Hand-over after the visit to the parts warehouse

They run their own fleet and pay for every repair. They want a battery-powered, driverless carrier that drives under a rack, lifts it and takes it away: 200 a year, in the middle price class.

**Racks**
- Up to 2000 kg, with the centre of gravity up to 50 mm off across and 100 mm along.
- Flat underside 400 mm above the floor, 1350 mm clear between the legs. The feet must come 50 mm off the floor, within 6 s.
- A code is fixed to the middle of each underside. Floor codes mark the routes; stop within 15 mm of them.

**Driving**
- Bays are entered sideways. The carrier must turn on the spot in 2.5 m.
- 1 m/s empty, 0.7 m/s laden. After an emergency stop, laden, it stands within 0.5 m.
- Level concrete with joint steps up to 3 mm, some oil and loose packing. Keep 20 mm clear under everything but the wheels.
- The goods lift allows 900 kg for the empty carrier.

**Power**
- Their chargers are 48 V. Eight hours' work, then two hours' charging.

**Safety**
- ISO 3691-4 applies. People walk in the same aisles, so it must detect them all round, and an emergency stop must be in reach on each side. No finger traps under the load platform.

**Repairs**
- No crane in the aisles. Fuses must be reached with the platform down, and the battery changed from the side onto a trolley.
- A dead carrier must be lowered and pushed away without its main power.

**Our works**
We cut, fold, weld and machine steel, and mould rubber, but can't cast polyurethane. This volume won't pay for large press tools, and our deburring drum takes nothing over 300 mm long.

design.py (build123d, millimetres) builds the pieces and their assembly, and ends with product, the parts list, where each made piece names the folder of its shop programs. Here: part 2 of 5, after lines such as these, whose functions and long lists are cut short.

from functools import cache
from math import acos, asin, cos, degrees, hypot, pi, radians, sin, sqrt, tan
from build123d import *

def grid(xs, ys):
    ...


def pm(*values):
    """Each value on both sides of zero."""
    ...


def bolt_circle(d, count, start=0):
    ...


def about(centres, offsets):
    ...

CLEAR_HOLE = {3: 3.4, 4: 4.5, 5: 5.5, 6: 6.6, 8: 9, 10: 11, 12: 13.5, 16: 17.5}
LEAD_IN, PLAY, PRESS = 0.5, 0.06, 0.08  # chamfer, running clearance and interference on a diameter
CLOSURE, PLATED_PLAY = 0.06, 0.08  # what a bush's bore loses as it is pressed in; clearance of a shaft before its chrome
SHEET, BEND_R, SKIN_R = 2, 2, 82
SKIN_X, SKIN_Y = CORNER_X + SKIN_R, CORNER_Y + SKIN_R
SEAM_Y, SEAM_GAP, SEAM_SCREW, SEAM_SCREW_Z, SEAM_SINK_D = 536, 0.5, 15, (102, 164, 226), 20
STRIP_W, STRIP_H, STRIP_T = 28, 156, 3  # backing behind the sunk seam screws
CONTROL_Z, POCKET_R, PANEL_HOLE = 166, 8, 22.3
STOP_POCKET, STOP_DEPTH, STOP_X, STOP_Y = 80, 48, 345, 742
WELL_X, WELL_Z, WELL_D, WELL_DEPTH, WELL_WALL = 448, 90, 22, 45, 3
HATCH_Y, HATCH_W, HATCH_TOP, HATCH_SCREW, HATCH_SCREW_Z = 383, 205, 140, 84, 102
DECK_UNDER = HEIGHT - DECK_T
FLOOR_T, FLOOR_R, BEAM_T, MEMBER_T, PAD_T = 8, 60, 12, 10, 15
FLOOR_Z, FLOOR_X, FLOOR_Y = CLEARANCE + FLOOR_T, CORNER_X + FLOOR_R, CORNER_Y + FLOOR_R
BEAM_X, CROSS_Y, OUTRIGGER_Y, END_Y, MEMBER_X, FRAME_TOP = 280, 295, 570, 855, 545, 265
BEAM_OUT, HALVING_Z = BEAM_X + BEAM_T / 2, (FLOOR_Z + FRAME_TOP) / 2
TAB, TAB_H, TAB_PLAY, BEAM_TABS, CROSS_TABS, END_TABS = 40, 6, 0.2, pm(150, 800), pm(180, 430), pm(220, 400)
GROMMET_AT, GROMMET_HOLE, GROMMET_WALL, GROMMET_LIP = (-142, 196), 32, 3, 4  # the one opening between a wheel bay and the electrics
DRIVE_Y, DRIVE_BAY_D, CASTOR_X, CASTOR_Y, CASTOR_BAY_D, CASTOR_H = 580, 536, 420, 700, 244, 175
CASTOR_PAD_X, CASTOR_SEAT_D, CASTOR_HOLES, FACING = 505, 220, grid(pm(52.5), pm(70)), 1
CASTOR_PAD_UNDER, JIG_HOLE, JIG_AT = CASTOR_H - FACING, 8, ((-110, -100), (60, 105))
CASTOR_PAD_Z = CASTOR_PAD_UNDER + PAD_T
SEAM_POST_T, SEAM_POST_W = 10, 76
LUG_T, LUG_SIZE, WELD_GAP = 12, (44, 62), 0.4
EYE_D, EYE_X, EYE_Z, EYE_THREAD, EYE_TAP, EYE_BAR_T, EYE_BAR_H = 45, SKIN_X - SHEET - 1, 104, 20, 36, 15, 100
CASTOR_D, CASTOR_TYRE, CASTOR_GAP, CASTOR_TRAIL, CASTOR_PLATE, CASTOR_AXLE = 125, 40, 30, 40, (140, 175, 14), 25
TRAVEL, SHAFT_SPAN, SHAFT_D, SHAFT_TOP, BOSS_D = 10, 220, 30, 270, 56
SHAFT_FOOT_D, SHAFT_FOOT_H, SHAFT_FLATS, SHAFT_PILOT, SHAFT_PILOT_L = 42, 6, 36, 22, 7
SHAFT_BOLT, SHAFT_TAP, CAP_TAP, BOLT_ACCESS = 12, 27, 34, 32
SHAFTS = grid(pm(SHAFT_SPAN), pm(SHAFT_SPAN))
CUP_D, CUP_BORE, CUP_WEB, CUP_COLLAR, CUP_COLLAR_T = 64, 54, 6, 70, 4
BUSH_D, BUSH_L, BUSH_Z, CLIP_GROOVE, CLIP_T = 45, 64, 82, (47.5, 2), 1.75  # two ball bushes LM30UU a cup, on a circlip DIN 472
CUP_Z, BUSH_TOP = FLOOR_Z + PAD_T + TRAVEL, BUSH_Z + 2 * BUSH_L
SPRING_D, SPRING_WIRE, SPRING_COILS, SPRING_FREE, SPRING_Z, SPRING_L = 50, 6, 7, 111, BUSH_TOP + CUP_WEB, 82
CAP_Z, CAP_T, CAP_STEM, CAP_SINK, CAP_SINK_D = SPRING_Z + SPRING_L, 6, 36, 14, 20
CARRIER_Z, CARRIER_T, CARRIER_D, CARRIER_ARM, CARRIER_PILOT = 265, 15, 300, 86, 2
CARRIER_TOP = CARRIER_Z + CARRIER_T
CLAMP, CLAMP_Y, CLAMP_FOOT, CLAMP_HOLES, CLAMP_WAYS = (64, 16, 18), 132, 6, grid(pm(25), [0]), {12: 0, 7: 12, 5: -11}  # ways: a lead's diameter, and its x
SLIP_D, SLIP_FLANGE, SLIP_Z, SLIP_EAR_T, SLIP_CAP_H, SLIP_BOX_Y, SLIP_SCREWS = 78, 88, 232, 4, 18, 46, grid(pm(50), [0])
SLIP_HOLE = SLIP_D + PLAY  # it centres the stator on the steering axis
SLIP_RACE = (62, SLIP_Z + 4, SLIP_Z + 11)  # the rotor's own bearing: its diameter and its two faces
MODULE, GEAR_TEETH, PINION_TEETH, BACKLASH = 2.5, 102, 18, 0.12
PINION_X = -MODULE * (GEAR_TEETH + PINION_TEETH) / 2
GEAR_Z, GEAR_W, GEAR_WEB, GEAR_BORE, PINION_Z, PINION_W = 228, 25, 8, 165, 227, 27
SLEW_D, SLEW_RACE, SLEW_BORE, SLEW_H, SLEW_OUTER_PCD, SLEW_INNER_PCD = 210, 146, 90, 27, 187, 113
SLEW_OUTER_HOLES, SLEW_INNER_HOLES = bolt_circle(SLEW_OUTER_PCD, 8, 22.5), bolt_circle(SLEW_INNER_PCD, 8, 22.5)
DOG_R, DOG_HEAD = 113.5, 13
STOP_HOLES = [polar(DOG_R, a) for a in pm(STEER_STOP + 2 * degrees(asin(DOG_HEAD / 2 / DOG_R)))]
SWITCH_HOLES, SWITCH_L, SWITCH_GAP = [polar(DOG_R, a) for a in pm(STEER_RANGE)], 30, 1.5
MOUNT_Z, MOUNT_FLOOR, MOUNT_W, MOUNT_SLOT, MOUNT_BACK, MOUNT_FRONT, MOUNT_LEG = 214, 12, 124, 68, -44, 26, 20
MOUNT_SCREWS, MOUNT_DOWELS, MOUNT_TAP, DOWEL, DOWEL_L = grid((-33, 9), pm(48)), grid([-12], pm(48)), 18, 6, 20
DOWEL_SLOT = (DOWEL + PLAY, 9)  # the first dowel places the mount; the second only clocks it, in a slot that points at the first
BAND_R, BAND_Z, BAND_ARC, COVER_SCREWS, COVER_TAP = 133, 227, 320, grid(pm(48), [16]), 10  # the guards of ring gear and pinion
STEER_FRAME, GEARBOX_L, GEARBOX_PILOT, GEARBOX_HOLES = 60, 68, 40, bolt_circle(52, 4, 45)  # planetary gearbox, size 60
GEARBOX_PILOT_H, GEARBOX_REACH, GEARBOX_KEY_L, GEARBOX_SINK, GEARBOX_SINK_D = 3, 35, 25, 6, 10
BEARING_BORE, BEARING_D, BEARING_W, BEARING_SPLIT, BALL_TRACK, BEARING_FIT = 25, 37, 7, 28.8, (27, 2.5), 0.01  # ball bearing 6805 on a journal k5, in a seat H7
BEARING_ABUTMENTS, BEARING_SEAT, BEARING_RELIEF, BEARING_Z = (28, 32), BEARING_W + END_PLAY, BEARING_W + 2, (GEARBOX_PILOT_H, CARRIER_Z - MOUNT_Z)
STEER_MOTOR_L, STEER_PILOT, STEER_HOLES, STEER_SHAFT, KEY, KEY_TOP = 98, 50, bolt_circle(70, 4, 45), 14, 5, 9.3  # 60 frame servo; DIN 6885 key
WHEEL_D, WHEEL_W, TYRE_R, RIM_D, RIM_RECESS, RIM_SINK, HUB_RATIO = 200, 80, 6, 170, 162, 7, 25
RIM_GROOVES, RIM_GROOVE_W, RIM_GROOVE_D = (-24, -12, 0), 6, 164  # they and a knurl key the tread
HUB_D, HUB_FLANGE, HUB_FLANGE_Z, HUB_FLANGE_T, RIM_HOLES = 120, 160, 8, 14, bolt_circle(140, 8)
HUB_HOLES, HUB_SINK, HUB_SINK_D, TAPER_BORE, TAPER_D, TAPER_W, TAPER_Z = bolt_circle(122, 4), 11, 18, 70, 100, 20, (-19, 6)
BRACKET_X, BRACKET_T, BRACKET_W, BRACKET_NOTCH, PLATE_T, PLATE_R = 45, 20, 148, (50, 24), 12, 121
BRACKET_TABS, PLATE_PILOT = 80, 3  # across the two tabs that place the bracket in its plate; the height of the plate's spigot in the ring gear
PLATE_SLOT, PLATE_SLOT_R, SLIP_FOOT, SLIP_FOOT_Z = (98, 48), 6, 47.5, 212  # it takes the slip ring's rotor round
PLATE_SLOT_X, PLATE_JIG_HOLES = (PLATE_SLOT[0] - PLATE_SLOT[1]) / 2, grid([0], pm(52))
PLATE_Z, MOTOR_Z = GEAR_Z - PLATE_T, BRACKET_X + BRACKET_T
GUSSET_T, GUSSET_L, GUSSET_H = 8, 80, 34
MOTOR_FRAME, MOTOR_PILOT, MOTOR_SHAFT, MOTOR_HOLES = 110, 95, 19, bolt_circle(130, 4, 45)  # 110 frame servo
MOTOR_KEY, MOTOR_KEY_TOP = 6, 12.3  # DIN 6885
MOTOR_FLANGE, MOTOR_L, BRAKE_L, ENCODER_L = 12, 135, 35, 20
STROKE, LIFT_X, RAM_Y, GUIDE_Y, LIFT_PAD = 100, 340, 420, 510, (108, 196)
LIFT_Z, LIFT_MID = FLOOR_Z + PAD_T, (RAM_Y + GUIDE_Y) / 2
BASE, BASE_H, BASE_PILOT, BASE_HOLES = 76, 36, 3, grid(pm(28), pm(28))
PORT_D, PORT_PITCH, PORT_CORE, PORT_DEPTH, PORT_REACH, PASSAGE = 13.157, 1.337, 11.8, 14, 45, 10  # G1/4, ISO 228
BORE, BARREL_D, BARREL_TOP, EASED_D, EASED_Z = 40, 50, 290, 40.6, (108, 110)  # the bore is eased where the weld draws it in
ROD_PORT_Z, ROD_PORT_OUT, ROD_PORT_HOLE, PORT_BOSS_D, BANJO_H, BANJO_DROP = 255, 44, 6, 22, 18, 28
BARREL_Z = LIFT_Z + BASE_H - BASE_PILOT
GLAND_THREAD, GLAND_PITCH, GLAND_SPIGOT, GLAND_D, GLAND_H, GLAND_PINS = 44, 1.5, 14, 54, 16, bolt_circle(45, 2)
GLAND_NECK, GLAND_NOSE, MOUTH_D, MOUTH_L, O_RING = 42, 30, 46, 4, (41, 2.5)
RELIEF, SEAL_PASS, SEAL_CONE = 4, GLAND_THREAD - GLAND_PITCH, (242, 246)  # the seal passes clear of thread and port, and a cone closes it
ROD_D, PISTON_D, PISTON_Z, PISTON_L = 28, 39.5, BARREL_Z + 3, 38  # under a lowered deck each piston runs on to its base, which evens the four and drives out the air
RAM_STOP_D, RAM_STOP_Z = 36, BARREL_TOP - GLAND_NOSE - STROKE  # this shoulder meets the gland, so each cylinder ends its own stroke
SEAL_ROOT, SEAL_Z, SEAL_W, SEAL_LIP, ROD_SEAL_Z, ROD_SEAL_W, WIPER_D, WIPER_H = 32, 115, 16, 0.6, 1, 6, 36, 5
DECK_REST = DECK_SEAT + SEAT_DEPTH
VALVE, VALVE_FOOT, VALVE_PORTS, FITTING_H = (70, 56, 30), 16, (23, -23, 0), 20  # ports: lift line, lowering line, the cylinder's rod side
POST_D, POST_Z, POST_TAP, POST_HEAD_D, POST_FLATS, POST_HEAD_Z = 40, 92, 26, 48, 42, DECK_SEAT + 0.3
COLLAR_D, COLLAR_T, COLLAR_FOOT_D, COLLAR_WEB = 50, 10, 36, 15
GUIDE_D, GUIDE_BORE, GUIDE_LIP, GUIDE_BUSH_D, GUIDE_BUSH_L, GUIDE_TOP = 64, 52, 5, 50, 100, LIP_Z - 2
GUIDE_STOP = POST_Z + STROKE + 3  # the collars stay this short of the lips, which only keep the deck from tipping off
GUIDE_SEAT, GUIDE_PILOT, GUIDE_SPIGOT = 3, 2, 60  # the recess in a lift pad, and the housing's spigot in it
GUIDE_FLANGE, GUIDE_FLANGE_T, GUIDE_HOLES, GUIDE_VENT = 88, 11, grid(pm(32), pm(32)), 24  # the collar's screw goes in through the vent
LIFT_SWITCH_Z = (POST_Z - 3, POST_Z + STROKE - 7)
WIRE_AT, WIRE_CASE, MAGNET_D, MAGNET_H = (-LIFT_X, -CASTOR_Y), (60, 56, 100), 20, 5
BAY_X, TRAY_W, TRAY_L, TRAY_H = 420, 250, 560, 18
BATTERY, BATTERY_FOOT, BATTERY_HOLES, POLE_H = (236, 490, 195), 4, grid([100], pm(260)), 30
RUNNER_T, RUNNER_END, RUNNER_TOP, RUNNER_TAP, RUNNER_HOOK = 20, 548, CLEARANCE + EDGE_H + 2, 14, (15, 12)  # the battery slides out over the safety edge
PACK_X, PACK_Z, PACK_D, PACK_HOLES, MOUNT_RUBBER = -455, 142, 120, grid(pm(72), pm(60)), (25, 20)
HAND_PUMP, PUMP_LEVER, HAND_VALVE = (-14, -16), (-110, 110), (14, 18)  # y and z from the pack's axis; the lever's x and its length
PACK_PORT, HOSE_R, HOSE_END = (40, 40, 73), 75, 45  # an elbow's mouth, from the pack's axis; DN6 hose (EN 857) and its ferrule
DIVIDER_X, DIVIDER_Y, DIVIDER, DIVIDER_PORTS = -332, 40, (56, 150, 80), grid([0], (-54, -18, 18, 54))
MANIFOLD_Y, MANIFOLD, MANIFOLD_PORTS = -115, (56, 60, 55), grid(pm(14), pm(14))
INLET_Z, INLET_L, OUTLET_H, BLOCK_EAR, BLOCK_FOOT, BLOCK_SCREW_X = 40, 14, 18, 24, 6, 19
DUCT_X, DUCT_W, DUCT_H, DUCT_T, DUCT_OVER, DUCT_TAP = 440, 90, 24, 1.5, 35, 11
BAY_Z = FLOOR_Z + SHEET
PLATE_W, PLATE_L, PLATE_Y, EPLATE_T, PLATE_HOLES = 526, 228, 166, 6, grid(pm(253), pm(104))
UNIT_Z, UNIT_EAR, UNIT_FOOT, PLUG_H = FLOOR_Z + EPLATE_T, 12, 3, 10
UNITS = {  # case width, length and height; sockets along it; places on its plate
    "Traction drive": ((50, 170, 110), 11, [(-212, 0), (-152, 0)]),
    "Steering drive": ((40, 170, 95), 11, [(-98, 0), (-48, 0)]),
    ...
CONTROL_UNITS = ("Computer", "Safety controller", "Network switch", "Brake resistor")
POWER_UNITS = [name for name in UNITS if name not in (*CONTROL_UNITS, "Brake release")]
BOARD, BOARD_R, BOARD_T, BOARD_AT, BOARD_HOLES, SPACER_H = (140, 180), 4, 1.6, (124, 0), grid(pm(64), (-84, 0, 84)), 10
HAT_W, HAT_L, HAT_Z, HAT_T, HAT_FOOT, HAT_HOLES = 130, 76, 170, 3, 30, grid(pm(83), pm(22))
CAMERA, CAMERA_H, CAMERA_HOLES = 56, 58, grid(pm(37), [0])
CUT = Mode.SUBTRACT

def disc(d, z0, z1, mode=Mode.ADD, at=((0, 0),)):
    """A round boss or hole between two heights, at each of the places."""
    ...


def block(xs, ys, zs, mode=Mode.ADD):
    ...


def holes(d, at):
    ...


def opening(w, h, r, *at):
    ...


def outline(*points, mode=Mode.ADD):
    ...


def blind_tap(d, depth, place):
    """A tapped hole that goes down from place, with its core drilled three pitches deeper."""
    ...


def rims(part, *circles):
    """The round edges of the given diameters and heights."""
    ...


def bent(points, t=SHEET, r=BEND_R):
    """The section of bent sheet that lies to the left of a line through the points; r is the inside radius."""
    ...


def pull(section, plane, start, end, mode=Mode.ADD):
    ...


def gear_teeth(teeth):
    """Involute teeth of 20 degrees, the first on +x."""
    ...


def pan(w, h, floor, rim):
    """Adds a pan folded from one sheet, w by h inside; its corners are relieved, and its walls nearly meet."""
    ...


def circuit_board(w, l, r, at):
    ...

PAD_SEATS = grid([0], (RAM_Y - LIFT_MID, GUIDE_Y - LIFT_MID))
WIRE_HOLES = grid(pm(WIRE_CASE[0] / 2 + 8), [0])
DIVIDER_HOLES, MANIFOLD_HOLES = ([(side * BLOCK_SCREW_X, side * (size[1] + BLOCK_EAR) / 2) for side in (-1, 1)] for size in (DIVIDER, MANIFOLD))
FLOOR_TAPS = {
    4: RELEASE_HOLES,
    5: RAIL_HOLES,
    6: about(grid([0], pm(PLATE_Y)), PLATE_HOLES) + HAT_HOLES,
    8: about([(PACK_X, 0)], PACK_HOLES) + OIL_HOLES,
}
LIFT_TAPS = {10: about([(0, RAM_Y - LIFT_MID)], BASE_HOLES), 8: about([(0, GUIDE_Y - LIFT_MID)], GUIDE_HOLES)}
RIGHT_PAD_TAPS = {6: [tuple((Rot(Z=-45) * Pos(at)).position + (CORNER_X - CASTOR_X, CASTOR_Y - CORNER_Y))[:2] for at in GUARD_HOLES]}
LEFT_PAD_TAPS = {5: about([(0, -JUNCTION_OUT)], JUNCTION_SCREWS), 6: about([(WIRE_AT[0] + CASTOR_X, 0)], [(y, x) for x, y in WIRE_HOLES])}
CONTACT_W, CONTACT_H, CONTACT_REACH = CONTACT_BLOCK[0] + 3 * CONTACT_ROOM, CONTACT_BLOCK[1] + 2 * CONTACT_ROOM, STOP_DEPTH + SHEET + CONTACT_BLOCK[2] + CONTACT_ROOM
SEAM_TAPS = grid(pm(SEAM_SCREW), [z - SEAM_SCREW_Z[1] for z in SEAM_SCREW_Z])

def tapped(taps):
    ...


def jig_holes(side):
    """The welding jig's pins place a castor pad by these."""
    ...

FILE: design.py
def castor_pad(side, notch, taps):
    """Over a front castor, whose axis is its origin; the notch clears the contact block of an emergency stop."""
    with BuildPart() as p:
        with BuildSketch():
            with Locations((side * ((BEAM_OUT + CASTOR_PAD_X) / 2 - CASTOR_X), CASTOR_Y - (OUTRIGGER_Y + END_Y + MEMBER_T) / 2)):
                Rectangle(CASTOR_PAD_X - BEAM_OUT, END_Y - OUTRIGGER_Y)
            opening(*notch)
            holes(CLEAR_HOLE[12], CASTOR_HOLES)
            holes(JIG_HOLE, jig_holes(side))
            tapped(taps)
        extrude(amount=PAD_T)
        disc(CASTOR_SEAT_D, 0, FACING, CUT)
    return p.part


@cache
def make_right_castor_pad():
    return castor_pad(1, (CONTACT_W, 2 * CONTACT_REACH, POCKET_R, (STOP_X - CASTOR_X, CASTOR_Y - SKIN_Y)), RIGHT_PAD_TAPS)


@cache
def make_left_castor_pad():
    return castor_pad(-1, (2 * CONTACT_REACH, CONTACT_W, POCKET_R, (CASTOR_X - SKIN_X, CASTOR_Y - STOP_Y)), LEFT_PAD_TAPS)


@cache
def make_lift_pad():
    with BuildPart() as p:
        with BuildSketch():
            RectangleRounded(*LIFT_PAD, 10)
            holes(GUIDE_VENT, [(0, GUIDE_Y - LIFT_MID)])
            tapped(LIFT_TAPS)
        extrude(amount=PAD_T)
        disc(GUIDE_SPIGOT + PLAY, PAD_T - GUIDE_SEAT, PAD_T, CUT, PAD_SEATS[1:])
    return p.part


@cache
def make_seam_post():
    with BuildPart() as p:
        with BuildSketch():
            with Locations((SEAM_POST_W / 2 - 2 * SEAM_SCREW, 0)):
                RectangleRounded(SEAM_POST_W, STRIP_H, 4)
            holes(6, SEAM_TAPS)
        extrude(amount=SEAM_POST_T)
    return p.part


@cache
def make_shell_lug():
    with BuildPart() as p:
        with BuildSketch():
            with Locations((0, FLOOR_Z - WELL_Z)):
                Rectangle(*LUG_SIZE, align=(Align.CENTER, Align.MIN))
            fillet(vertices().group_by(Axis.Y)[-1], LUG_SIZE[0] / 4)
            holes(8, [(0, 0)])
        extrude(amount=LUG_T)
    return p.part


@cache
def make_socket_bar():
    """From a cross member to an outrigger; the lifting socket's axis is its origin."""
    with BuildPart() as p:
        with BuildSketch():
            with Locations((CROSS_Y + MEMBER_T / 2 - HATCH_Y, FLOOR_Z - EYE_Z)):
                Rectangle(OUTRIGGER_Y - CROSS_Y - MEMBER_T, EYE_BAR_H, align=Align.MIN)
            holes(EYE_D + WELD_GAP, [(0, 0)])
        extrude(amount=EYE_BAR_T)
    return p.part


@cache
def make_lifting_socket():
    """It takes an M20 swivel lifting point, whose ring stands clear of the skin; the slings hang from a spreader."""
    length = EYE_X - MEMBER_X + EYE_BAR_T
    with BuildPart() as p:
        disc(EYE_D, 0, length)
        chamfer(rims(p, (EYE_D, 0), (EYE_D, length)), 1)
        blind_tap(EYE_THREAD, EYE_TAP, Pos(Z=length))
    return p.part


@cache
def make_battery_runner():
    """The battery's foot slides along it and under its hook."""
    back, (reach, h) = BAY_X - BATTERY[0] / 2, RUNNER_HOOK
    under = RUNNER_TOP + BATTERY_FOOT + 0.5
    with BuildPart() as p:
        with BuildSketch():
            outline((BEAM_OUT, FLOOR_Z), (RUNNER_END, FLOOR_Z), (RUNNER_END, RUNNER_TOP - 3), (RUNNER_END - 8, RUNNER_TOP), (back - 1, RUNNER_TOP), (back - 1, under),
                    (back + reach / 2, under), (back + reach, under + 2), (back + reach, under + h), (BEAM_OUT, under + h))
        extrude(amount=RUNNER_T)
        blind_tap(8, RUNNER_TAP, Pos(BAY_X + BATTERY_HOLES[0][0], RUNNER_TOP, RUNNER_T / 2) * Rot(X=-90))
    return p.part


@cache
def make_shaft_boss():
    with BuildPart() as p:
        with BuildSketch():
            Circle(BOSS_D / 2)
            holes(CLEAR_HOLE[SHAFT_BOLT], [(0, 0)])
        extrude(amount=PAD_T)
        disc(SHAFT_PILOT, PAD_T - SHAFT_PILOT_L - 1, PAD_T, CUT)
        chamfer(rims(p, (SHAFT_PILOT, PAD_T)), LEAD_IN)
    return p.part


# ---------------------------------------------------------------- suspension
def flats(across, z0, z1):
    for side in (-1, 1):
        block((side * across / 2, side * across), pm(across), (z0, z1), CUT)


@cache
def make_suspension_shaft():
    """Its pilot stands in a boss that is bored on the welded frame."""
    low, foot, d, pilot = LIFT_Z - SHAFT_PILOT_L, LIFT_Z + SHAFT_FOOT_H, SHAFT_D - PLATED_PLAY, SHAFT_PILOT - PLAY
    with BuildPart() as p:
        disc(pilot, low, LIFT_Z)
        disc(SHAFT_FOOT_D, LIFT_Z, foot)
        disc(d, foot, SHAFT_TOP)
        chamfer(rims(p, (d, SHAFT_TOP)), 2)
        chamfer(rims(p, (pilot, low), (SHAFT_FOOT_D, LIFT_Z), (SHAFT_FOOT_D, foot)), LEAD_IN)
        blind_tap(SHAFT_BOLT, SHAFT_TAP, Pos(Z=low) * Rot(X=180))
        blind_tap(SHAFT_BOLT, CAP_TAP, Pos(Z=SHAFT_TOP))
        flats(SHAFT_FLATS, LIFT_Z, foot)
    return p.part


@cache
def make_spring_cup():
    """Its lower end is the carrier's lower stop."""
    top = CARRIER_TOP + CUP_COLLAR_T
    with BuildPart() as p:
        disc(CUP_D, CUP_Z, CARRIER_TOP)
        disc(CUP_COLLAR, CARRIER_TOP, top)
        disc(CUP_BORE, SPRING_Z, top, CUT)
        disc(BUSH_D, CUP_Z, BUSH_TOP, CUT)
        disc(CLIP_GROOVE[0], BUSH_Z - CLIP_GROOVE[1], BUSH_Z, CUT)
        disc(SHAFT_D + 2, CUP_Z, SPRING_Z, CUT)
        chamfer(rims(p, (CUP_D, CUP_Z), (BUSH_D, CUP_Z), (CUP_BORE, top)), 1)
    return p.part


def bush(bore, d, length):
    with BuildPart() as p:
        disc(d, 0, length)
        disc(bore, 0, length, CUT)
        chamfer(p.edges().filter_by(GeomType.CIRCLE), LEAD_IN)
    return p.part


@cache
def make_suspension_bush():
    return bush(SHAFT_D, BUSH_D, BUSH_L)


@cache
def make_bush_circlip():
    with BuildPart() as p:
        with BuildSketch():
            Circle(CLIP_GROOVE[0] / 2)
            holes(BUSH_D - 6, [(0, 0)])
            Rectangle(BUSH_D, 12, align=(Align.MIN, Align.CENTER), mode=CUT)
            holes(2.5, bolt_circle(BUSH_D - 2, 16)[1::14])
        extrude(amount=CLIP_T)
    return p.part


@cache
def make_spring():
    with BuildPart() as p:
        disc(SPRING_D, 0, SPRING_L)
        disc(SPRING_D - 2 * SPRING_WIRE, 0, SPRING_L, CUT)
    return p.part


@cache
def make_spring_cap():
    """Its stem guides the spring, and is the carrier's upper stop."""
    low, top = SPRING_Z + TRAVEL, CAP_Z + CAP_T
    with BuildPart() as p:
        disc(SPRING_D, CAP_Z, top)
        disc(CAP_STEM, low, CAP_Z)
        disc(SHAFT_D + 0.5, low, SHAFT_TOP, CUT)
        disc(CLEAR_HOLE[SHAFT_BOLT], SHAFT_TOP, top, CUT)
        disc(CAP_SINK_D, top - CAP_SINK, top, CUT)
        chamfer(rims(p, (CAP_STEM, low), (SHAFT_D + 0.5, low), (SPRING_D, top)), LEAD_IN)
    return p.part


@cache
def make_carrier():
    with BuildPart() as p:
        with BuildSketch():
            Circle(CARRIER_D / 2)
            for turn in pm(45):
                SlotCenterToCenter(2 * hypot(SHAFT_SPAN, SHAFT_SPAN), CARRIER_ARM, rotation=turn)
            with Locations((PINION_X, 0)):
                RectangleRounded(-2 * MOUNT_BACK + 8, MOUNT_W + 8, 12)
            holes(CUP_D + WELD_GAP, SHAFTS)
            holes(SLIP_HOLE, [(0, 0)])
            holes(CLEAR_HOLE[8], SLEW_INNER_HOLES + about([(PINION_X, 0)], MOUNT_SCREWS))
            holes(DOWEL, about([(PINION_X, 0)], MOUNT_DOWELS[:1]))
            with Locations(*about([(PINION_X, 0)], MOUNT_DOWELS[1:])):
                SlotOverall(DOWEL_SLOT[1], DOWEL_SLOT[0], rotation=90, mode=CUT)
            holes(8, STOP_HOLES + SWITCH_HOLES)
            holes(5, about([(0, CLAMP_Y)], CLAMP_HOLES) + SLIP_SCREWS)
        extrude(amount=CARRIER_T)
        disc(SLEW_RACE + PLAY, 0, CARRIER_PILOT, CUT)
        disc(BEARING_D + BEARING_FIT, 0, BEARING_SEAT, CUT, [(PINION_X, 0)])
        disc(BEARING_ABUTMENTS[1], 0, BEARING_RELIEF, CUT, [(PINION_X, 0)])
        chamfer(rims(p, (BEARING_D + BEARING_FIT, 0)), LEAD_IN)
    return p.part


@cache
def make_lead_clamp():
    w, l, h = CLAMP
    with BuildPart() as p:
        block(pm(w / 2), pm(l / 2), (0, CLAMP_FOOT))
        with BuildSketch(Plane.XZ):
            RectangleRounded(0.6 * w, h, 3, align=(Align.CENTER, Align.MIN))
        extrude(amount=l / 2, both=True)
        with Locations(Plane.XZ):
            for d, x in CLAMP_WAYS.items():
                disc(d, -l, l, CUT, [(x, 10)])
        disc(CLEAR_HOLE[5], 0, CLAMP_FOOT, CUT, CLAMP_HOLES)
    return p.part


@cache
def make_lead_grommet():
    bore = GROMMET_HOLE - 2 * GROMMET_WALL
    with BuildPart() as p:
        disc(GROMMET_HOLE, 0, MEMBER_T)
        for z0, z1 in ((-GROMMET_WALL, 0), (MEMBER_T, MEMBER_T + GROMMET_WALL)):
            disc(GROMMET_HOLE + 2 * GROMMET_LIP, z0, z1)
        disc(bore, -MEMBER_T, 2 * MEMBER_T, CUT)
        fillet(rims(p, (bore, -GROMMET_WALL), (bore, MEMBER_T + GROMMET_WALL)), 2)
    return p.part


@cache
def make_slip_ring():
    """Its stator hangs in the bore of the slewing ring."""
    top = CARRIER_TOP + SLIP_CAP_H
    with BuildPart() as p:
        with BuildSketch(Plane.XY.offset(CARRIER_TOP)):
            Circle(SLIP_FLANGE / 2)
            SlotCenterToCenter(2 * SLIP_SCREWS[1][0], 14)
            holes(CLEAR_HOLE[5], SLIP_SCREWS)
        extrude(amount=SLIP_EAR_T)
        disc(SLIP_D, SLIP_Z, top)
        chamfer(rims(p, (SLIP_D, SLIP_Z), (SLIP_D, top)), 1)
        block(pm(18), (0, SLIP_BOX_Y), (CARRIER_TOP + 2, top - 1))
        disc(SLIP_FOOT + 0.1, SLIP_Z, top - 4, CUT)
        disc(SLIP_RACE[0] + 0.1, SLIP_RACE[1] - 0.05, SLIP_RACE[2] + 0.05, CUT)
    return p.part


@cache
def make_slip_ring_rotor():
    with BuildPart() as p:
        with BuildSketch(Plane.XY.offset(SLIP_FOOT_Z)):
            RectangleRounded(SLIP_FOOT, SLIP_FOOT, PLATE_SLOT_R)
        extrude(amount=SLIP_Z - SLIP_FOOT_Z - 0.1)
        chamfer(faces().sort_by(Axis.Z)[0].edges(), 1)
        disc(SLIP_FOOT - 0.1, SLIP_Z - 1, CARRIER_TOP + SLIP_CAP_H - 4.1)
        disc(*SLIP_RACE)
    return p.part


# ---------------------------------------------------------------- steering
@cache
def make_gear_guard():
    """A rolled band round the ring gear, open where the pinion meshes."""
    with BuildPart() as p:
        with BuildSketch(Plane.XZ):
            with Locations((BAND_R, 0)):
                Rectangle(SHEET, CARRIER_Z - BAND_Z, align=Align.MIN)
        revolve(axis=Axis.Z, revolution_arc=BAND_ARC)
    return p.part


@cache
def make_pinion_cover():
    with BuildPart() as p:
        with BuildSketch():
            RectangleRounded(MOUNT_W - 8, CARRIER_Z - MOUNT_Z - 1, 3, align=(Align.CENTER, Align.MIN))
            holes(CLEAR_HOLE[4], COVER_SCREWS)
        extrude(amount=SHEET)
    return p.part


MOUNT_END = Plane((MOUNT_BACK, 0, 0), x_dir=(0, -1, 0), z_dir=(-1, 0, 0))


@cache
def make_ring_gear():
    with BuildPart() as p:
        extrude(gear_teeth(GEAR_TEETH), GEAR_W, dir=(0, 0, 1))
        disc(GEAR_BORE, 0, GEAR_W, CUT)
        disc(SLEW_D + PLAY, GEAR_WEB, GEAR_W, CUT)
        chamfer(rims(p, (SLEW_D + PLAY, GEAR_W), (GEAR_BORE, 0)), LEAD_IN)
        disc(CLEAR_HOLE[8], 0, GEAR_WEB, CUT, SLEW_OUTER_HOLES)
        disc(8, 0, GEAR_W, CUT, [(DOG_R, 0)])
    return p.part


@cache
def make_pinion():
    """It runs in a bearing at each end, and takes only torque from the gearbox, whose face is z = 0."""
    low, top, journal = BEARING_Z[0], BEARING_Z[1] + BEARING_W, BEARING_BORE + BEARING_FIT
    with BuildPart() as p:
        extrude(Pos(Z=PINION_Z - MOUNT_Z) * gear_teeth(PINION_TEETH), PINION_W, dir=(0, 0, 1))
        disc(BEARING_ABUTMENTS[0], low + BEARING_W, BEARING_Z[1])
        disc(journal, low, top)
        disc(STEER_SHAFT, low, top, CUT)
        chamfer(rims(p, (STEER_SHAFT, low), (journal, low), (journal, top)), LEAD_IN)
        block((0, KEY_TOP), pm(KEY / 2), (low, top), CUT)
    return p.part


@cache
def make_pinion_inner_ring():
    d, z = BALL_TRACK
    with BuildPart() as p:
        add(ring(BEARING_BORE, BEARING_SPLIT, BEARING_W))
        add(Pos(Z=z) * ring(d, BEARING_D, BEARING_W - 2 * z), mode=CUT)
    return p.part


@cache
def make_pinion_outer_ring():
    d, z = BALL_TRACK
    with BuildPart() as p:
        add(ring(BEARING_SPLIT + 0.1, BEARING_D, BEARING_W))
        add(Pos(Z=z + 0.05) * ring(d + 0.1, BEARING_D, BEARING_W - 2 * z - 0.1))
    return p.part


@cache
def make_steering_mount():
    """Its bearing seat is open at the top, so the pinion drops in with its bearings on, and stands on the gearbox's spigot."""
    h = CARRIER_Z - MOUNT_Z
    with BuildPart() as p:
        block((MOUNT_BACK, MOUNT_FRONT), pm(MOUNT_W / 2), (0, h))
        block((MOUNT_BACK, MOUNT_FRONT), pm(MOUNT_SLOT / 2), (MOUNT_FLOOR, h), CUT)
        block((MOUNT_LEG, MOUNT_FRONT), pm(MOUNT_W / 2), (MOUNT_FLOOR, h), CUT)
        disc(GEARBOX_PILOT + PLAY, 0, GEARBOX_PILOT_H, CUT)
        disc(BEARING_D + BEARING_FIT, 0, MOUNT_FLOOR, CUT)
        chamfer(rims(p, (GEARBOX_PILOT + PLAY, 0), (BEARING_D + BEARING_FIT, MOUNT_FLOOR)), LEAD_IN)
        disc(CLEAR_HOLE[5], 0, MOUNT_FLOOR, CUT, GEARBOX_HOLES)
        disc(GEARBOX_SINK_D, MOUNT_FLOOR - GEARBOX_SINK, MOUNT_FLOOR, CUT, GEARBOX_HOLES)
        for x, y in MOUNT_SCREWS:
            blind_tap(8, MOUNT_TAP, Pos(x, y, h))
        for at in COVER_SCREWS:
            blind_tap(4, COVER_TAP, MOUNT_END.location * Pos(at))
        disc(DOWEL, h - DOWEL_L / 2, h, CUT, MOUNT_DOWELS)
        disc(DOWEL - 0.2, h - DOWEL_L / 2 - 1, h, CUT, MOUNT_DOWELS)
    return p.part


@cache
def make_slewing_outer_ring():
    with BuildPart() as p:
        disc(SLEW_D, 0, SLEW_H - 2)
        disc(SLEW_RACE + 0.1, 0, SLEW_H, CUT)
        disc(SLEW_RACE + 12.1, 9.95, 19.05, CUT)
        disc(8, 0, SLEW_H, CUT, SLEW_OUTER_HOLES)
        chamfer(rims(p, (SLEW_D, 0), (SLEW_D, SLEW_H - 2)), 1)
    return p.part


@cache
def make_slewing_inner_ring():
    with BuildPart() as p:
        disc(SLEW_RACE, 4, SLEW_H + 4)
        disc(SLEW_RACE + 12, 10, 19)
        disc(SLEW_BORE, 0, SLEW_H + 4, CUT)
        disc(8, 0, SLEW_H + 4, CUT, SLEW_INNER_HOLES)
        chamfer(rims(p, (SLEW_RACE, SLEW_H + 4), (SLEW_BORE, 4)), LEAD_IN)
    return p.part


@cache
def make_steering_gearbox():
    """z = 0 is its mounting face."""
    with BuildPart() as p:
        disc(STEER_FRAME, 24 - GEARBOX_L, 0)
        disc(GEARBOX_PILOT, 0, GEARBOX_PILOT_H)
        with BuildSketch(Plane.XY.offset(-GEARBOX_L)):
            RectangleRounded(STEER_FRAME, STEER_FRAME, 4)
        extrude(amount=24)
        disc(STEER_PILOT + PLAY, -GEARBOX_L, 4 - GEARBOX_L, CUT)
        disc(30.1, -GEARBOX_L, -10, CUT)
        disc(17.1, -10, GEARBOX_PILOT_H, CUT)
        disc(BEARING_ABUTMENTS[1], GEARBOX_PILOT_H - 1, GEARBOX_PILOT_H, CUT)
        disc(5, -10, 0, CUT, GEARBOX_HOLES)
        disc(5, -GEARBOX_L, 12 - GEARBOX_L, CUT, STEER_HOLES)
    return p.part

@cache
def make_steering_output():
    seat, key_end = GEARBOX_PILOT_H - 0.5, GEARBOX_REACH - 2.5
    with BuildPart() as p:
        disc(30, -24, -10.1)
        disc(17, -10.1, seat)
        disc(STEER_SHAFT - 0.02, seat, GEARBOX_REACH)
        chamfer(rims(p, (STEER_SHAFT - 0.02, GEARBOX_REACH)), LEAD_IN)
        block((0, KEY_TOP - 0.3), pm(KEY / 2 - 0.01), (key_end - GEARBOX_KEY_L, key_end))
    return p.part


@cache
def make_steering_sun():
    with BuildPart() as p:
        disc(30, 5 - GEARBOX_L, -24.1)
        disc(STEER_SHAFT, -GEARBOX_L, 30 - GEARBOX_L, CUT)
        block((-KEY_TOP, 0), pm(KEY / 2), (-GEARBOX_L, 30 - GEARBOX_L), CUT)
    return p.part


def servo_case(frame, length, flange, pilot, at, screw, rotor, journal):
    """A servo's housing and stator: flange at z = 0, body along +z, corners relieved for the screws."""
    with BuildPart() as p:
        with BuildSketch():
            RectangleRounded(frame, frame, frame / 15)
            holes(CLEAR_HOLE[screw], at)
        extrude(amount=flange)
        with BuildSketch(Plane.XY.offset(flange)):
            Rectangle(frame, frame)
            opening(3.4 * screw, 3.4 * screw, screw, *[(x * (1 + 0.7 * screw / abs(x)), y * (1 + 0.7 * screw / abs(y))) for x, y in at])
        extrude(amount=length - flange)
        disc(pilot, -3, 0)
        disc(journal + 0.1, -3, length - 2, CUT)
        disc(rotor + 1, 20 - 0.1, length - 20 + 0.1, CUT)
    return p.part


def servo_rotor(shaft, reach, length, rotor, journal, key, key_top):
    with BuildPart() as p:
        disc(shaft, -reach, -3)
        disc(journal, -3, length - 3)
        disc(rotor, 20, length - 20)
        chamfer(rims(p, (shaft, -reach)), LEAD_IN)
        block((0, key_top - 0.3), pm(key / 2 - 0.01), (3 - reach, -14))
    return p.part


@cache
def make_steering_motor():
    with BuildPart() as p:
        add(servo_case(STEER_FRAME, STEER_MOTOR_L - 18, 7, STEER_PILOT, STEER_HOLES, 5, 30, 17))
        block((STEER_FRAME / 2, STEER_FRAME / 2 + 18), (2, 18), (50, 74))
    return p.part


@cache
def make_steering_encoder():
    with BuildPart() as p:
        disc(56, STEER_MOTOR_L - 18, STEER_MOTOR_L)
        fillet(rims(p, (56, STEER_MOTOR_L)), 3)
        block((20, STEER_FRAME / 2 + 18), (-18, -4), (STEER_MOTOR_L - 17, STEER_MOTOR_L - 3))
    return p.part


@cache
def make_steering_rotor():
    return servo_rotor(STEER_SHAFT, 30, STEER_MOTOR_L - 18, 30, 17, KEY, KEY_TOP)


@cache
def make_proximity_switch():
    with BuildPart() as p:
        disc(8, 0, SWITCH_L)
        chamfer(rims(p, (8, 0), (8, SWITCH_L)), LEAD_IN)
    return p.part


# ---------------------------------------------------------------- traction
def plate_blank(stock=0):
    """The drive plate before it is faced, with notches for the bracket's tabs; stock is left on each wall of its slot."""
    with BuildPart() as p:
        with BuildSketch():
            Circle(PLATE_R)
            opening(*(size - 2 * stock for size in PLATE_SLOT), PLATE_SLOT_R, (PLATE_SLOT_X, 0))
            with Locations((BRACKET_X + BRACKET_T / 2, 0)):
                Rectangle(BRACKET_T + TAB_PLAY, BRACKET_TABS + TAB_PLAY, mode=CUT)
        extrude(amount=PLATE_T + PLATE_PILOT)
    return p.part


@cache
def make_drive_plate():
    """Its seat, spigot and slot are cut after welding, square to the bracket."""
    top, pilot = PLATE_T + PLATE_PILOT, GEAR_BORE - PLAY
    with BuildPart() as p:
        add(plate_blank())
        with BuildSketch(Plane.XY.offset(PLATE_T)):
            Circle(PLATE_R)
            holes(pilot, [(0, 0)])
        extrude(amount=PLATE_PILOT, mode=CUT)
        chamfer(rims(p, (pilot, top)), LEAD_IN)
        disc(CLEAR_HOLE[8], 0, PLATE_T, CUT, SLEW_OUTER_HOLES)
        disc(JIG_HOLE, 0, top, CUT, PLATE_JIG_HOLES)
    return p.part


@cache
def make_wheel_bracket():
    """The axle is its origin; the gearbox sits on z = 0, the motor on the other face."""
    top = PLATE_Z - WHEEL_D / 2
    with BuildPart() as p:
        with BuildSketch():
            Circle(BRACKET_W / 2)
            Rectangle(BRACKET_W, top, align=(Align.CENTER, Align.MIN))
            Rectangle(BRACKET_TABS, top + TAB_H, align=(Align.CENTER, Align.MIN))
            opening(BRACKET_NOTCH[0], 2 * BRACKET_NOTCH[1], 10, (0, top))
            holes(MOTOR_PILOT + PLAY, [(0, 0)])
            holes(CLEAR_HOLE[10], HUB_HOLES)
            holes(8, MOTOR_HOLES)
        extrude(amount=BRACKET_T)
        disc(HUB_SINK_D, BRACKET_T - HUB_SINK, BRACKET_T, CUT, HUB_HOLES)
        chamfer(rims(p, (MOTOR_PILOT + PLAY, BRACKET_T)), LEAD_IN)
    return p.part


@cache
def make_gusset():
    with BuildPart() as p:
        with BuildSketch():
            outline((0, 0), (-GUSSET_L, 0), (-GUSSET_L, -8), (-10, -GUSSET_H), (0, -GUSSET_H))
        extrude(amount=GUSSET_T)
    return p.part


def rim_barrel(mode=Mode.ADD):
    """The grooved outside of the rim."""
    with BuildPart(mode=Mode.PRIVATE) as barrel:
        disc(RIM_D, -WHEEL_W / 2, WHEEL_W / 2)
        for z in RIM_GROOVES:
            disc(RIM_D, z - RIM_GROOVE_W / 2, z + RIM_GROOVE_W / 2, CUT)
        disc(RIM_GROOVE_D, -WHEEL_W / 2, WHEEL_W / 2)
    add(barrel.part, mode=mode)


@cache
def make_rim():
    half = WHEEL_W / 2
    with BuildPart() as p:
        rim_barrel()
        disc(HUB_D + PLAY, -half, half, CUT)
        disc(RIM_RECESS, HUB_FLANGE_Z, half, CUT)
        disc(RIM_RECESS, -half, RIM_SINK - half, CUT)
        chamfer(rims(p, (HUB_D + PLAY, RIM_SINK - half), (HUB_D + PLAY, HUB_FLANGE_Z), (RIM_RECESS, -half), (RIM_RECESS, half)), 1)
        disc(CLEAR_HOLE[6], -half, HUB_FLANGE_Z, CUT, RIM_HOLES)
    return p.part


@cache
def make_tyre():
    """Its rubber is filled with conductive carbon black, and earths the robot."""
    half = WHEEL_W / 2
    with BuildPart() as p:
        disc(WHEEL_D, -half, half)
        fillet(rims(p, (WHEEL_D, -half), (WHEEL_D, half)), TYRE_R)
        rim_barrel(CUT)
    return p.part


@cache
def make_hub_spindle():
    with BuildPart() as p:
        disc(MOTOR_PILOT, BRACKET_X, BRACKET_X + 10)
        disc(140, 27, BRACKET_X)
        disc(TAPER_BORE, -20, 27)
        disc(40.1, -20, BRACKET_X + 10, CUT)
        disc(10, 27, BRACKET_X, CUT, HUB_HOLES)
        chamfer(rims(p, (MOTOR_PILOT, BRACKET_X + 10)), LEAD_IN)
    return p.part


@cache
def make_hub_shell():
    with BuildPart() as p:
        disc(HUB_D, -38, 26.9)
        disc(HUB_FLANGE, HUB_FLANGE_Z, HUB_FLANGE_Z + HUB_FLANGE_T)
        disc(TAPER_D, -30, 27, CUT)
        disc(6, HUB_FLANGE_Z, HUB_FLANGE_Z + HUB_FLANGE_T, CUT, RIM_HOLES)
        chamfer(rims(p, (HUB_D, -38)), 2)
    return p.part


@cache
def make_hub_bearing():
    with BuildPart() as p:
        disc(TAPER_D, 0, TAPER_W)
        disc(TAPER_BORE + PLAY, 0, TAPER_W, CUT)
        chamfer(p.edges().filter_by(GeomType.CIRCLE), 1)
    return p.part


@cache
def make_hub_sun():
    with BuildPart() as p:
        disc(40, 5, BRACKET_X + 9)
        disc(20, -29.9, 5)
        disc(MOTOR_SHAFT, MOTOR_Z - 55, MOTOR_Z, CUT)
        block((0, MOTOR_KEY_TOP), pm(MOTOR_KEY / 2), (MOTOR_Z - 55, MOTOR_Z), CUT)
    return p.part


@cache
def make_traction_motor():
    with BuildPart() as p:
        add(servo_case(MOTOR_FRAME, MOTOR_L, MOTOR_FLANGE, MOTOR_PILOT, MOTOR_HOLES, 8, 56, 25))
        block((-22, -2), (MOTOR_FRAME / 2, MOTOR_FRAME / 2 + 22), (MOTOR_L - 32, MOTOR_L - 2))
    return p.part


@cache
def make_traction_rotor():
    return servo_rotor(MOTOR_SHAFT, 55, MOTOR_L, 56, 25, MOTOR_KEY, MOTOR_KEY_TOP)


@cache
def make_traction_brake():
    with BuildPart() as p:
        disc(104, MOTOR_L, MOTOR_L + BRAKE_L)
        chamfer(rims(p, (104, MOTOR_L + BRAKE_L)), 3)
        block((11, 21), (40, MOTOR_FRAME / 2 + 10), (MOTOR_L + 8, MOTOR_L + 22))
    return p.part


@cache
def make_traction_encoder():
    start = MOTOR_L + BRAKE_L
    with BuildPart() as p:
        disc(76, start, start + ENCODER_L)
        fillet(rims(p, (76, start + ENCODER_L)), 4)
        block((-1, 11), (30, MOTOR_FRAME / 2 + 18), (start, start + 15))
    return p.part


# ---------------------------------------------------------------- castors
@cache
def make_castor_plate():
    w, l, t = CASTOR_PLATE
    with BuildPart() as p:
        with BuildSketch(Plane.XY.offset(CASTOR_H - t)):
            RectangleRounded(w, l, 14)
            holes(12, CASTOR_HOLES)
        extrude(amount=t)
        disc(90, CASTOR_H - t - 12, CASTOR_H - t)
        disc(110, CASTOR_H - t - 12, CASTOR_H - t - 5)
    return p.part


@cache
def make_castor_fork():
    top, r, reach = CASTOR_H - CASTOR_PLATE[2], CASTOR_D / 2, CASTOR_GAP / 2 + CASTOR_TYRE
    with BuildPart() as p:
        with BuildSketch(Plane.YZ):
            outline((-48, top - 25), (CASTOR_TRAIL - 24, r - 16), (CASTOR_TRAIL, r - 28), (CASTOR_TRAIL + 26, r - 10), (56, top - 25))
        extrude(amount=CASTOR_GAP / 2 - 0.1, both=True)
        disc(132, top - 25, top - 1)
        disc(90.1, top - 12, top, CUT)
        disc(110.1, top - 12.05, top - 4.95, CUT)
        with Locations(Plane.YZ):
            disc(CASTOR_AXLE, -reach - 1, reach + 1, at=[(CASTOR_TRAIL, r)])
            for side in (-1, 1):
                disc(38, side * (reach + 0.1), side * (reach + 4), at=[(CASTOR_TRAIL, r)])
    return p.part


@cache
def make_castor_wheel():
    with BuildPart() as p:
        disc(CASTOR_D, -CASTOR_TYRE / 2, CASTOR_TYRE / 2)
        fillet(p.edges().filter_by(GeomType.CIRCLE), 5)
        for side in (-1, 1):
            disc(96, side * (CASTOR_TYRE / 2 - 5), side * CASTOR_TYRE / 2, CUT)
        disc(56, -CASTOR_TYRE / 2, CASTOR_TYRE / 2)
        disc(CASTOR_AXLE + PLAY, -CASTOR_TYRE / 2, CASTOR_TYRE / 2, CUT)
    return p.part


# ---------------------------------------------------------------- lift
PORT = Plane((0, -BASE / 2, BASE_H / 2), (1, 0, 0), (0, -1, 0))
ROD_PORT = Plane((0, -ROD_PORT_OUT, ROD_PORT_Z), (1, 0, 0), (0, -1, 0))


@cache
def make_cylinder_base():
    with BuildPart() as p:
        with BuildSketch():
            Rectangle(BASE, BASE)
            holes(CLEAR_HOLE[10], BASE_HOLES)
        extrude(amount=BASE_H)
        disc(BARREL_D + 0.2, BASE_H - BASE_PILOT, BASE_H, CUT)
        disc(PASSAGE, BASE_H / 2, BASE_H, CUT)
        with Locations(PORT):
            disc(PORT_D, -PORT_DEPTH, 0, CUT)
            disc(PORT_CORE, -PORT_REACH, 0, CUT)
    return p.part


@cache
def make_cylinder_barrel():
    thread = BARREL_TOP - GLAND_SPIGOT
    with BuildPart() as p:
        with BuildSketch(Plane.XZ):
            bore = ((SEAL_PASS, BARREL_TOP), (SEAL_PASS, SEAL_CONE[1]), (BORE, SEAL_CONE[0]), (BORE, EASED_Z[1]), (EASED_D, EASED_Z[0]), (EASED_D, BARREL_Z))
            outline((BARREL_D / 2, BARREL_Z), (BARREL_D / 2, BARREL_TOP), *[(d / 2, z) for d, z in bore])
        revolve(axis=Axis.Z)
        disc(GLAND_THREAD, thread, BARREL_TOP, CUT)
        disc(GLAND_THREAD + 0.5, thread - RELIEF, thread, CUT)
        disc(MOUTH_D, BARREL_TOP - MOUTH_L, BARREL_TOP, CUT)
        chamfer(rims(p, (BARREL_D, BARREL_Z), (BARREL_D, BARREL_TOP), (MOUTH_D, BARREL_TOP)), LEAD_IN)
        with Locations(ROD_PORT):
            disc(ROD_PORT_HOLE, -ROD_PORT_OUT, 0, CUT)
    return p.part


@cache
def make_port_boss():
    with BuildPart() as p:
        with Locations(ROD_PORT):
            disc(PORT_BOSS_D, -ROD_PORT_OUT, 0)
            disc(PORT_D, -PORT_DEPTH, 0, CUT)
            disc(ROD_PORT_HOLE, -ROD_PORT_OUT, 0, CUT)
        disc(BARREL_D, BARREL_Z, BARREL_TOP, CUT)
    return p.part


@cache
def make_cylinder_gland():
    with BuildPart() as p:
        disc(GLAND_D, 0, GLAND_H)
        disc(GLAND_NECK, -GLAND_NOSE, 0)
        disc(GLAND_THREAD, -GLAND_SPIGOT, -MOUTH_L)
        disc(ROD_D, -GLAND_NOSE, GLAND_H, CUT)
        disc(WIPER_D, ROD_SEAL_Z, ROD_SEAL_Z + ROD_SEAL_W, CUT)
        disc(WIPER_D, GLAND_H - WIPER_H, GLAND_H, CUT)
        chamfer(rims(p, (GLAND_NECK, -GLAND_NOSE), (GLAND_THREAD, -GLAND_SPIGOT), (GLAND_D, GLAND_H), (WIPER_D, GLAND_H), (ROD_D, -GLAND_NOSE)), LEAD_IN)
        disc(4, GLAND_H - 6, GLAND_H, CUT, GLAND_PINS)  # for a face spanner
    return p.part


@cache
def make_ram():
    """Its tip pushes on the floor of a seat in the deck, and can't pull."""
    rod = ROD_D - PLATED_PLAY
    with BuildPart() as p:
        disc(PISTON_D, PISTON_Z, SEAL_Z)
        disc(SEAL_ROOT, SEAL_Z, SEAL_Z + SEAL_W)
        disc(PISTON_D, SEAL_Z + SEAL_W, PISTON_Z + PISTON_L)
        disc(RAM_STOP_D, PISTON_Z + PISTON_L, RAM_STOP_Z)
        disc(rod, RAM_STOP_Z, DECK_REST)
        chamfer(rims(p, (PISTON_D, PISTON_Z), (PISTON_D, PISTON_Z + PISTON_L)), 1)
        chamfer(rims(p, (RAM_STOP_D, RAM_STOP_Z)), LEAD_IN)
        chamfer(rims(p, (rod, DECK_REST)), 2)
    return p.part


def ring(bore, d, h):
    with BuildPart() as p:
        disc(d, 0, h)
        disc(bore, 0, h, CUT)
    return p.part


@cache
def make_piston_seal():
    """A sealing ring between two guide rings, which keep the piston off the bore."""
    a, b, mid = SEAL_ROOT / 2, BORE / 2, SEAL_W / 2
    with BuildPart() as p:
        with BuildSketch(Plane.XZ):
            outline((a, 0), (b, 0), (b, mid - 3), (b + SEAL_LIP, mid - 1), (b + SEAL_LIP, mid + 1), (b, mid + 3), (b, SEAL_W), (a, SEAL_W))
        revolve(axis=Axis.Z)
    return p.part


@cache
def make_rod_seal():
    a, b = ROD_D / 2, WIPER_D / 2
    with BuildPart() as p:
        with BuildSketch(Plane.XZ):
            outline((a - SEAL_LIP, 0), (a + 1, 0), (a + 2, 2.5), (b - 1, 0), (b, 0), (b, ROD_SEAL_W), (a, ROD_SEAL_W), (a, 3), (a - SEAL_LIP, 1))
        revolve(axis=Axis.Z)
    return p.part


@cache
def make_gland_seal():
    with BuildPart() as p:
        Torus(sum(O_RING) / 2, O_RING[1] / 2)
    return p.part


@cache
def make_wiper(rod, seat):
    with BuildPart() as p:
        with BuildSketch(Plane.XZ):
            a, b = rod / 2, (seat + PRESS) / 2
            outline((a + 0.5, 0), (b, 0), (b, WIPER_H), (a - SEAL_LIP / 2, WIPER_H), (a - SEAL_LIP / 2, WIPER_H - 1), (a + 0.5, WIPER_H - 2))
        revolve(axis=Axis.Z)
    return p.part


def banjo_bolt(h):
    """A hollow bolt through a body of that height, into a port along -z."""
    with BuildPart() as p:
        disc(PORT_D, 2 - PORT_DEPTH, h)
        with BuildSketch(Plane.XY.offset(h)):
            RegularPolygon(9.5, 6, major_radius=False)
        extrude(amount=7)
        disc(7, 2 - PORT_DEPTH, 0, CUT)
    return p.part


@cache
def make_holding_valve():
    """Its seat holds the piston until the lowering line's pressure opens it; the tubes leave along +y."""
    w, h, t = VALVE
    top = h - VALVE_FOOT
    with BuildPart() as p:
        block(pm(w / 2), (-VALVE_FOOT, top), (0, t))
        disc(22, t, t + 24, at=[(-20, 24)])  # the cartridge
        disc(12, t, t + 14, at=[(22, 28)])  # the bleed point
        with Locations(Plane.XZ):
            disc(16, -top - FITTING_H, -top, at=grid(VALVE_PORTS, [t / 2]))
        add(banjo_bolt(t))
    return p.part


@cache
def make_rod_banjo():
    with BuildPart() as p:
        disc(PORT_BOSS_D, 0, BANJO_H)
        with Locations(Plane.XZ):
            disc(16, 0, BANJO_DROP, at=[(0, BANJO_H / 2)])
        add(banjo_bolt(BANJO_H))
    return p.part


@cache
def make_guide_housing():
    """Its spigot and shoulder are cut with the flange's face after welding, true to the bush's bore."""
    low = LIFT_Z - GUIDE_PILOT
    with BuildPart() as p:
        disc(GUIDE_SPIGOT, low, LIFT_Z)
        disc(GUIDE_D, LIFT_Z, GUIDE_TOP)
        disc(GUIDE_BORE, low, GUIDE_STOP, CUT)
        disc(POST_D + 2, GUIDE_STOP, GUIDE_STOP + GUIDE_LIP, CUT)
        disc(GUIDE_BUSH_D, GUIDE_STOP + GUIDE_LIP, GUIDE_TOP, CUT)
        chamfer(rims(p, (GUIDE_D, GUIDE_TOP), (GUIDE_BORE, low), (GUIDE_BUSH_D, GUIDE_TOP)), 1)
        chamfer(rims(p, (GUIDE_SPIGOT, low)), LEAD_IN)
        with Locations(Plane.YZ):
            disc(8, 0, GUIDE_D, CUT, grid([0], LIFT_SWITCH_Z))
    return p.part


@cache
def make_guide_flange():
    with BuildPart() as p:
        with BuildSketch():
            RectangleRounded(GUIDE_FLANGE, GUIDE_FLANGE, 8)
            holes(GUIDE_D + WELD_GAP, [(0, 0)])
            holes(CLEAR_HOLE[8], GUIDE_HOLES)
        extrude(amount=GUIDE_FLANGE_T)
    return p.part


@cache
def make_guide_bush():
    return bush(POST_D + CLOSURE, GUIDE_BUSH_D + PRESS, GUIDE_BUSH_L)


@cache
def make_guide_post():
    """The lowered deck stands on its head, whose flats keep it from turning."""
    d = POST_D - PLATED_PLAY
    with BuildPart() as p:
        disc(d, POST_Z, POST_HEAD_Z)
        disc(POST_HEAD_D, POST_HEAD_Z, DECK_REST)
        chamfer(rims(p, (d, POST_Z)), 2)
        chamfer(rims(p, (POST_HEAD_D, DECK_REST)), 1)
        flats(POST_FLATS, POST_HEAD_Z, DECK_REST)
        blind_tap(12, POST_TAP, Pos(Z=POST_Z) * Rot(X=180))
    return p.part


@cache
def make_post_collar():
    """Its foot stands on the lift pad when the deck is down or off; its rim works the switches."""
    foot = LIFT_Z - GUIDE_SEAT
    with BuildPart() as p:
        disc(COLLAR_D, POST_Z - COLLAR_T, POST_Z)
        disc(COLLAR_FOOT_D, foot, POST_Z)
        disc(CLEAR_HOLE[12], foot, POST_Z, CUT)
        disc(CAP_SINK_D, foot, POST_Z - COLLAR_WEB, CUT)
        chamfer(rims(p, (COLLAR_FOOT_D, foot), (COLLAR_D, POST_Z - COLLAR_T), (COLLAR_D, POST_Z)), 1)
    return p.part


def channel(w, l, h, t, at):
    """A U along y, with screw holes {diameter: places} in its floor."""
    with BuildPart() as p:
        pull(bent([(-w / 2, h), (-w / 2, 0), (w / 2, 0), (w / 2, h)], t, t), Plane.XZ, -l / 2, l / 2)
        for d, places in at.items():
            disc(CLEAR_HOLE[d], 0, t, CUT, places)
    return p.part


@cache
def make_drip_tray():
    with BuildPart() as p:
        pan(TRAY_W - 2 * SHEET, TRAY_L - 2 * SHEET, SHEET, TRAY_H)
        disc(CLEAR_HOLE[8], 0, SHEET, CUT, about([(BAY_X, 0)], FLOOR_TAPS[8]))
    return p.part


@cache
def make_cable_tray():
    span = OUTRIGGER_Y - CROSS_Y
    return channel(DUCT_W, span + 2 * DUCT_OVER, DUCT_H, DUCT_T, {5: grid([0], pm(span / 2))})


@cache
def make_power_pack():
    """Motor, manifold with its valves, and tank along y, on a foot plate at z = 0."""
    axis = PACK_Z - BAY_Z - MOUNT_RUBBER[1]
    with BuildPart() as p:
        with BuildSketch():
            RectangleRounded(168, 146, 10)
            holes(CLEAR_HOLE[8], PACK_HOLES)
        extrude(amount=6)
        block(pm(55), pm(32), (6, axis + 55))
        with Locations(Plane.XZ):
            disc(PACK_D - 6, 32, 205, at=[(0, axis)])
            disc(PACK_D, -230, -32, at=[(0, axis)])
        x, y, z = PACK_PORT
        for side in (-1, 1):  # elbows of the lift port and the lowering port
            block((x - 10, x + 10), (side * 6, side * 26), (axis, axis + z + 10))
            with Locations(Plane.XZ):
                disc(17, side * 26, side * y, at=[(x, axis + z)])
        disc(34, axis, axis + 95, at=[(-25, 0)])  # the reversing valve's coil
        disc(32, axis, axis + 78, at=[(0, 190)])  # filler and breather
        block(pm(28), (-170, -110), (axis, axis + 82))  # motor contactor
        (y, z), (out, length) = HAND_PUMP, PUMP_LEVER
        with Locations(Plane.YZ):
            disc(28, out - 10, 0, at=[(y, axis + z)])  # the hand pump
            disc(12, out + 16, 0, at=[(HAND_VALVE[0], axis + HAND_VALVE[1])])  # its changeover valve and knob
            disc(30, out, out + 16, at=[(HAND_VALVE[0], axis + HAND_VALVE[1])])
        with Locations(Plane.XZ):
            disc(12, -y - length, -y, at=[(out, axis + z)])  # the pump's lever, folded away
    return p.part


@cache
def make_rubber_mount():
    d, h = MOUNT_RUBBER
    with BuildPart() as p:
        disc(d, 0, h)
        disc(8, -SHEET - FLOOR_T, 0)
        disc(8, h - 10, h, CUT)
    return p.part


def oil_block(size, ports, screws):
    """A bought block on two ears, with its tube fittings on top and its hose fitting at the +y end."""
    w, l, h = size
    with BuildPart() as p:
        block(pm(w / 2), pm(l / 2 + BLOCK_EAR), (0, BLOCK_FOOT))
        block(pm(w / 2), pm(l / 2), (BLOCK_FOOT, h))
        disc(17, h, h + OUTLET_H, at=ports)
        with Locations(Plane.XZ):
            disc(17, -l / 2 - INLET_L, 0, at=[(0, INLET_Z)])
        disc(CLEAR_HOLE[8], 0, BLOCK_FOOT, CUT, screws)
    return p.part


@cache
def make_flow_divider():
    w, _, h = DIVIDER
    with BuildPart() as p:
        add(oil_block(DIVIDER, DIVIDER_PORTS, DIVIDER_HOLES))
        for (_, a), (_, b) in zip(DIVIDER_PORTS, DIVIDER_PORTS[1:]):
            block(pm(w), ((a + b) / 2 - 0.5, (a + b) / 2 + 0.5), (h - 2, h), CUT)
    return p.part


@cache
def make_lowering_manifold():
    return oil_block(MANIFOLD, MANIFOLD_PORTS, MANIFOLD_HOLES)


@cache
def make_wire_encoder():
    w, l, h = WIRE_CASE
    with BuildPart() as p:
        block(pm(w / 2 + 16), pm(l / 2), (0, 4))
        block(pm(w / 2), pm(l / 2), (4, h - 40))
        disc(20, 4, h)
        disc(12, h - 40, h - 28, at=[(20, 0)])
        disc(1.6, 8, h, CUT)
        disc(CLEAR_HOLE[6], 0, 4, CUT, WIRE_HOLES)
    return p.part


@cache
def make_draw_wire():
    top = DECK_UNDER - MAGNET_H - CASTOR_PAD_Z
    with BuildPart() as p:
        disc(1.5, 10, top)
        disc(MAGNET_D, top - 5, top)
    return p.part


@cache
def make_wire_magnet():
    with BuildPart() as p:
        disc(MAGNET_D, 0, MAGNET_H)
    return p.part


# ---------------------------------------------------------------- electrics
def unit_holes(name):
    return grid([0], pm(UNITS[name][0][1] / 2 + UNIT_EAR / 2))


def unit_sockets(name):
    """In one row, or in two where there are more than twelve."""
    (w, l, h), count, _ = UNITS[name]
    rows = pm(w / 4) if count > 12 else [0]
    each_row = count // len(rows)
    return [(x, l * ((k + 0.5) / each_row - 0.5), h + PLUG_H) for x in rows for k in range(each_row)]


@cache
def make_unit(name, fins=0):
    """A bought case on two ears, with keyed plugs on top"""
    w, l, h = UNITS[name][0]
    with BuildPart() as p:
        with BuildSketch():
            RectangleRounded(w, l + 2 * UNIT_EAR, 3)
            holes(CLEAR_HOLE[4], unit_holes(name))
        extrude(amount=UNIT_FOOT)
        with BuildSketch():
            RectangleRounded(w, l, 3)
        extrude(amount=h)
        for k in range(fins):
            block((w / 2 - 8, w), pm(l), (h * (k + 0.6) / (fins + 0.6), h * (k + 1.1) / (fins + 0.6)), CUT)
        with Locations(*(sockets := unit_sockets(name))):
            Box(16, min(sockets[1][1] - sockets[0][1] - 2, 14), PLUG_H, align=(Align.CENTER, Align.CENTER, Align.MAX))
    return p.part


POWER_TAPS = {4: [at for name in POWER_UNITS for at in about(UNITS[name][2], unit_holes(name))]}
CONTROL_TAPS = {4: [at for name in CONTROL_UNITS for at in about(UNITS[name][2], unit_holes(name))], 3: about([BOARD_AT], BOARD_HOLES)}


def mounting_plate(taps):
    with BuildPart() as p:
        with BuildSketch():
            RectangleRounded(PLATE_W, PLATE_L, 6)
            holes(CLEAR_HOLE[6], PLATE_HOLES)
            tapped(taps)
        extrude(amount=EPLATE_T)
    return p.part


@cache
def make_power_plate():
    return mounting_plate(POWER_TAPS)


@cache
def make_control_plate():
    return mounting_plate(CONTROL_TAPS)


@cache
def make_control_board():
    return circuit_board(*BOARD, BOARD_R, BOARD_HOLES)


@cache
def make_spacer():
    with BuildPart() as p:
        with BuildSketch():
            RegularPolygon(2.75, 6, major_radius=False)
        extrude(amount=SPACER_H)
        disc(3, -5, 0)
        disc(3, SPACER_H - 6, SPACER_H, CUT)
    return p.part


@cache
def make_camera_bracket():
    x, top = HAT_W / 2, HAT_Z - FLOOR_Z - HAT_T
    with BuildPart() as p:
        pull(bent([(-x - HAT_FOOT, 0), (HAT_T - x, 0), (HAT_T - x, top), (x - HAT_T, top), (x - HAT_T, 0), (x + HAT_FOOT, 0)], HAT_T, HAT_T), Plane.XZ, -HAT_L / 2, HAT_L / 2)
        disc(CLEAR_HOLE[6], 0, HAT_T, CUT, HAT_HOLES)
        disc(CLEAR_HOLE[4], top, top + HAT_T, CUT, CAMERA_HOLES)
    return p.part


@cache
def make_code_camera():
    with BuildPart() as p:
        with BuildSketch():
            RectangleRounded(CAMERA + 32, CAMERA, 5)
            holes(CLEAR_HOLE[4], CAMERA_HOLES)
        extrude(amount=4)
        with BuildSketch():
            RectangleRounded(CAMERA, CAMERA, 6)
        extrude(amount=CAMERA_H - 14)
        disc(CAMERA - 4, 0, CAMERA_H)
        disc(30, CAMERA_H - 6, CAMERA_H, CUT)
        disc(20, 0, CAMERA_H - 2)
        with Locations(Plane.XZ):
            disc(12, 0, CAMERA / 2 + 12, at=[(0, 24)])
    return p.part
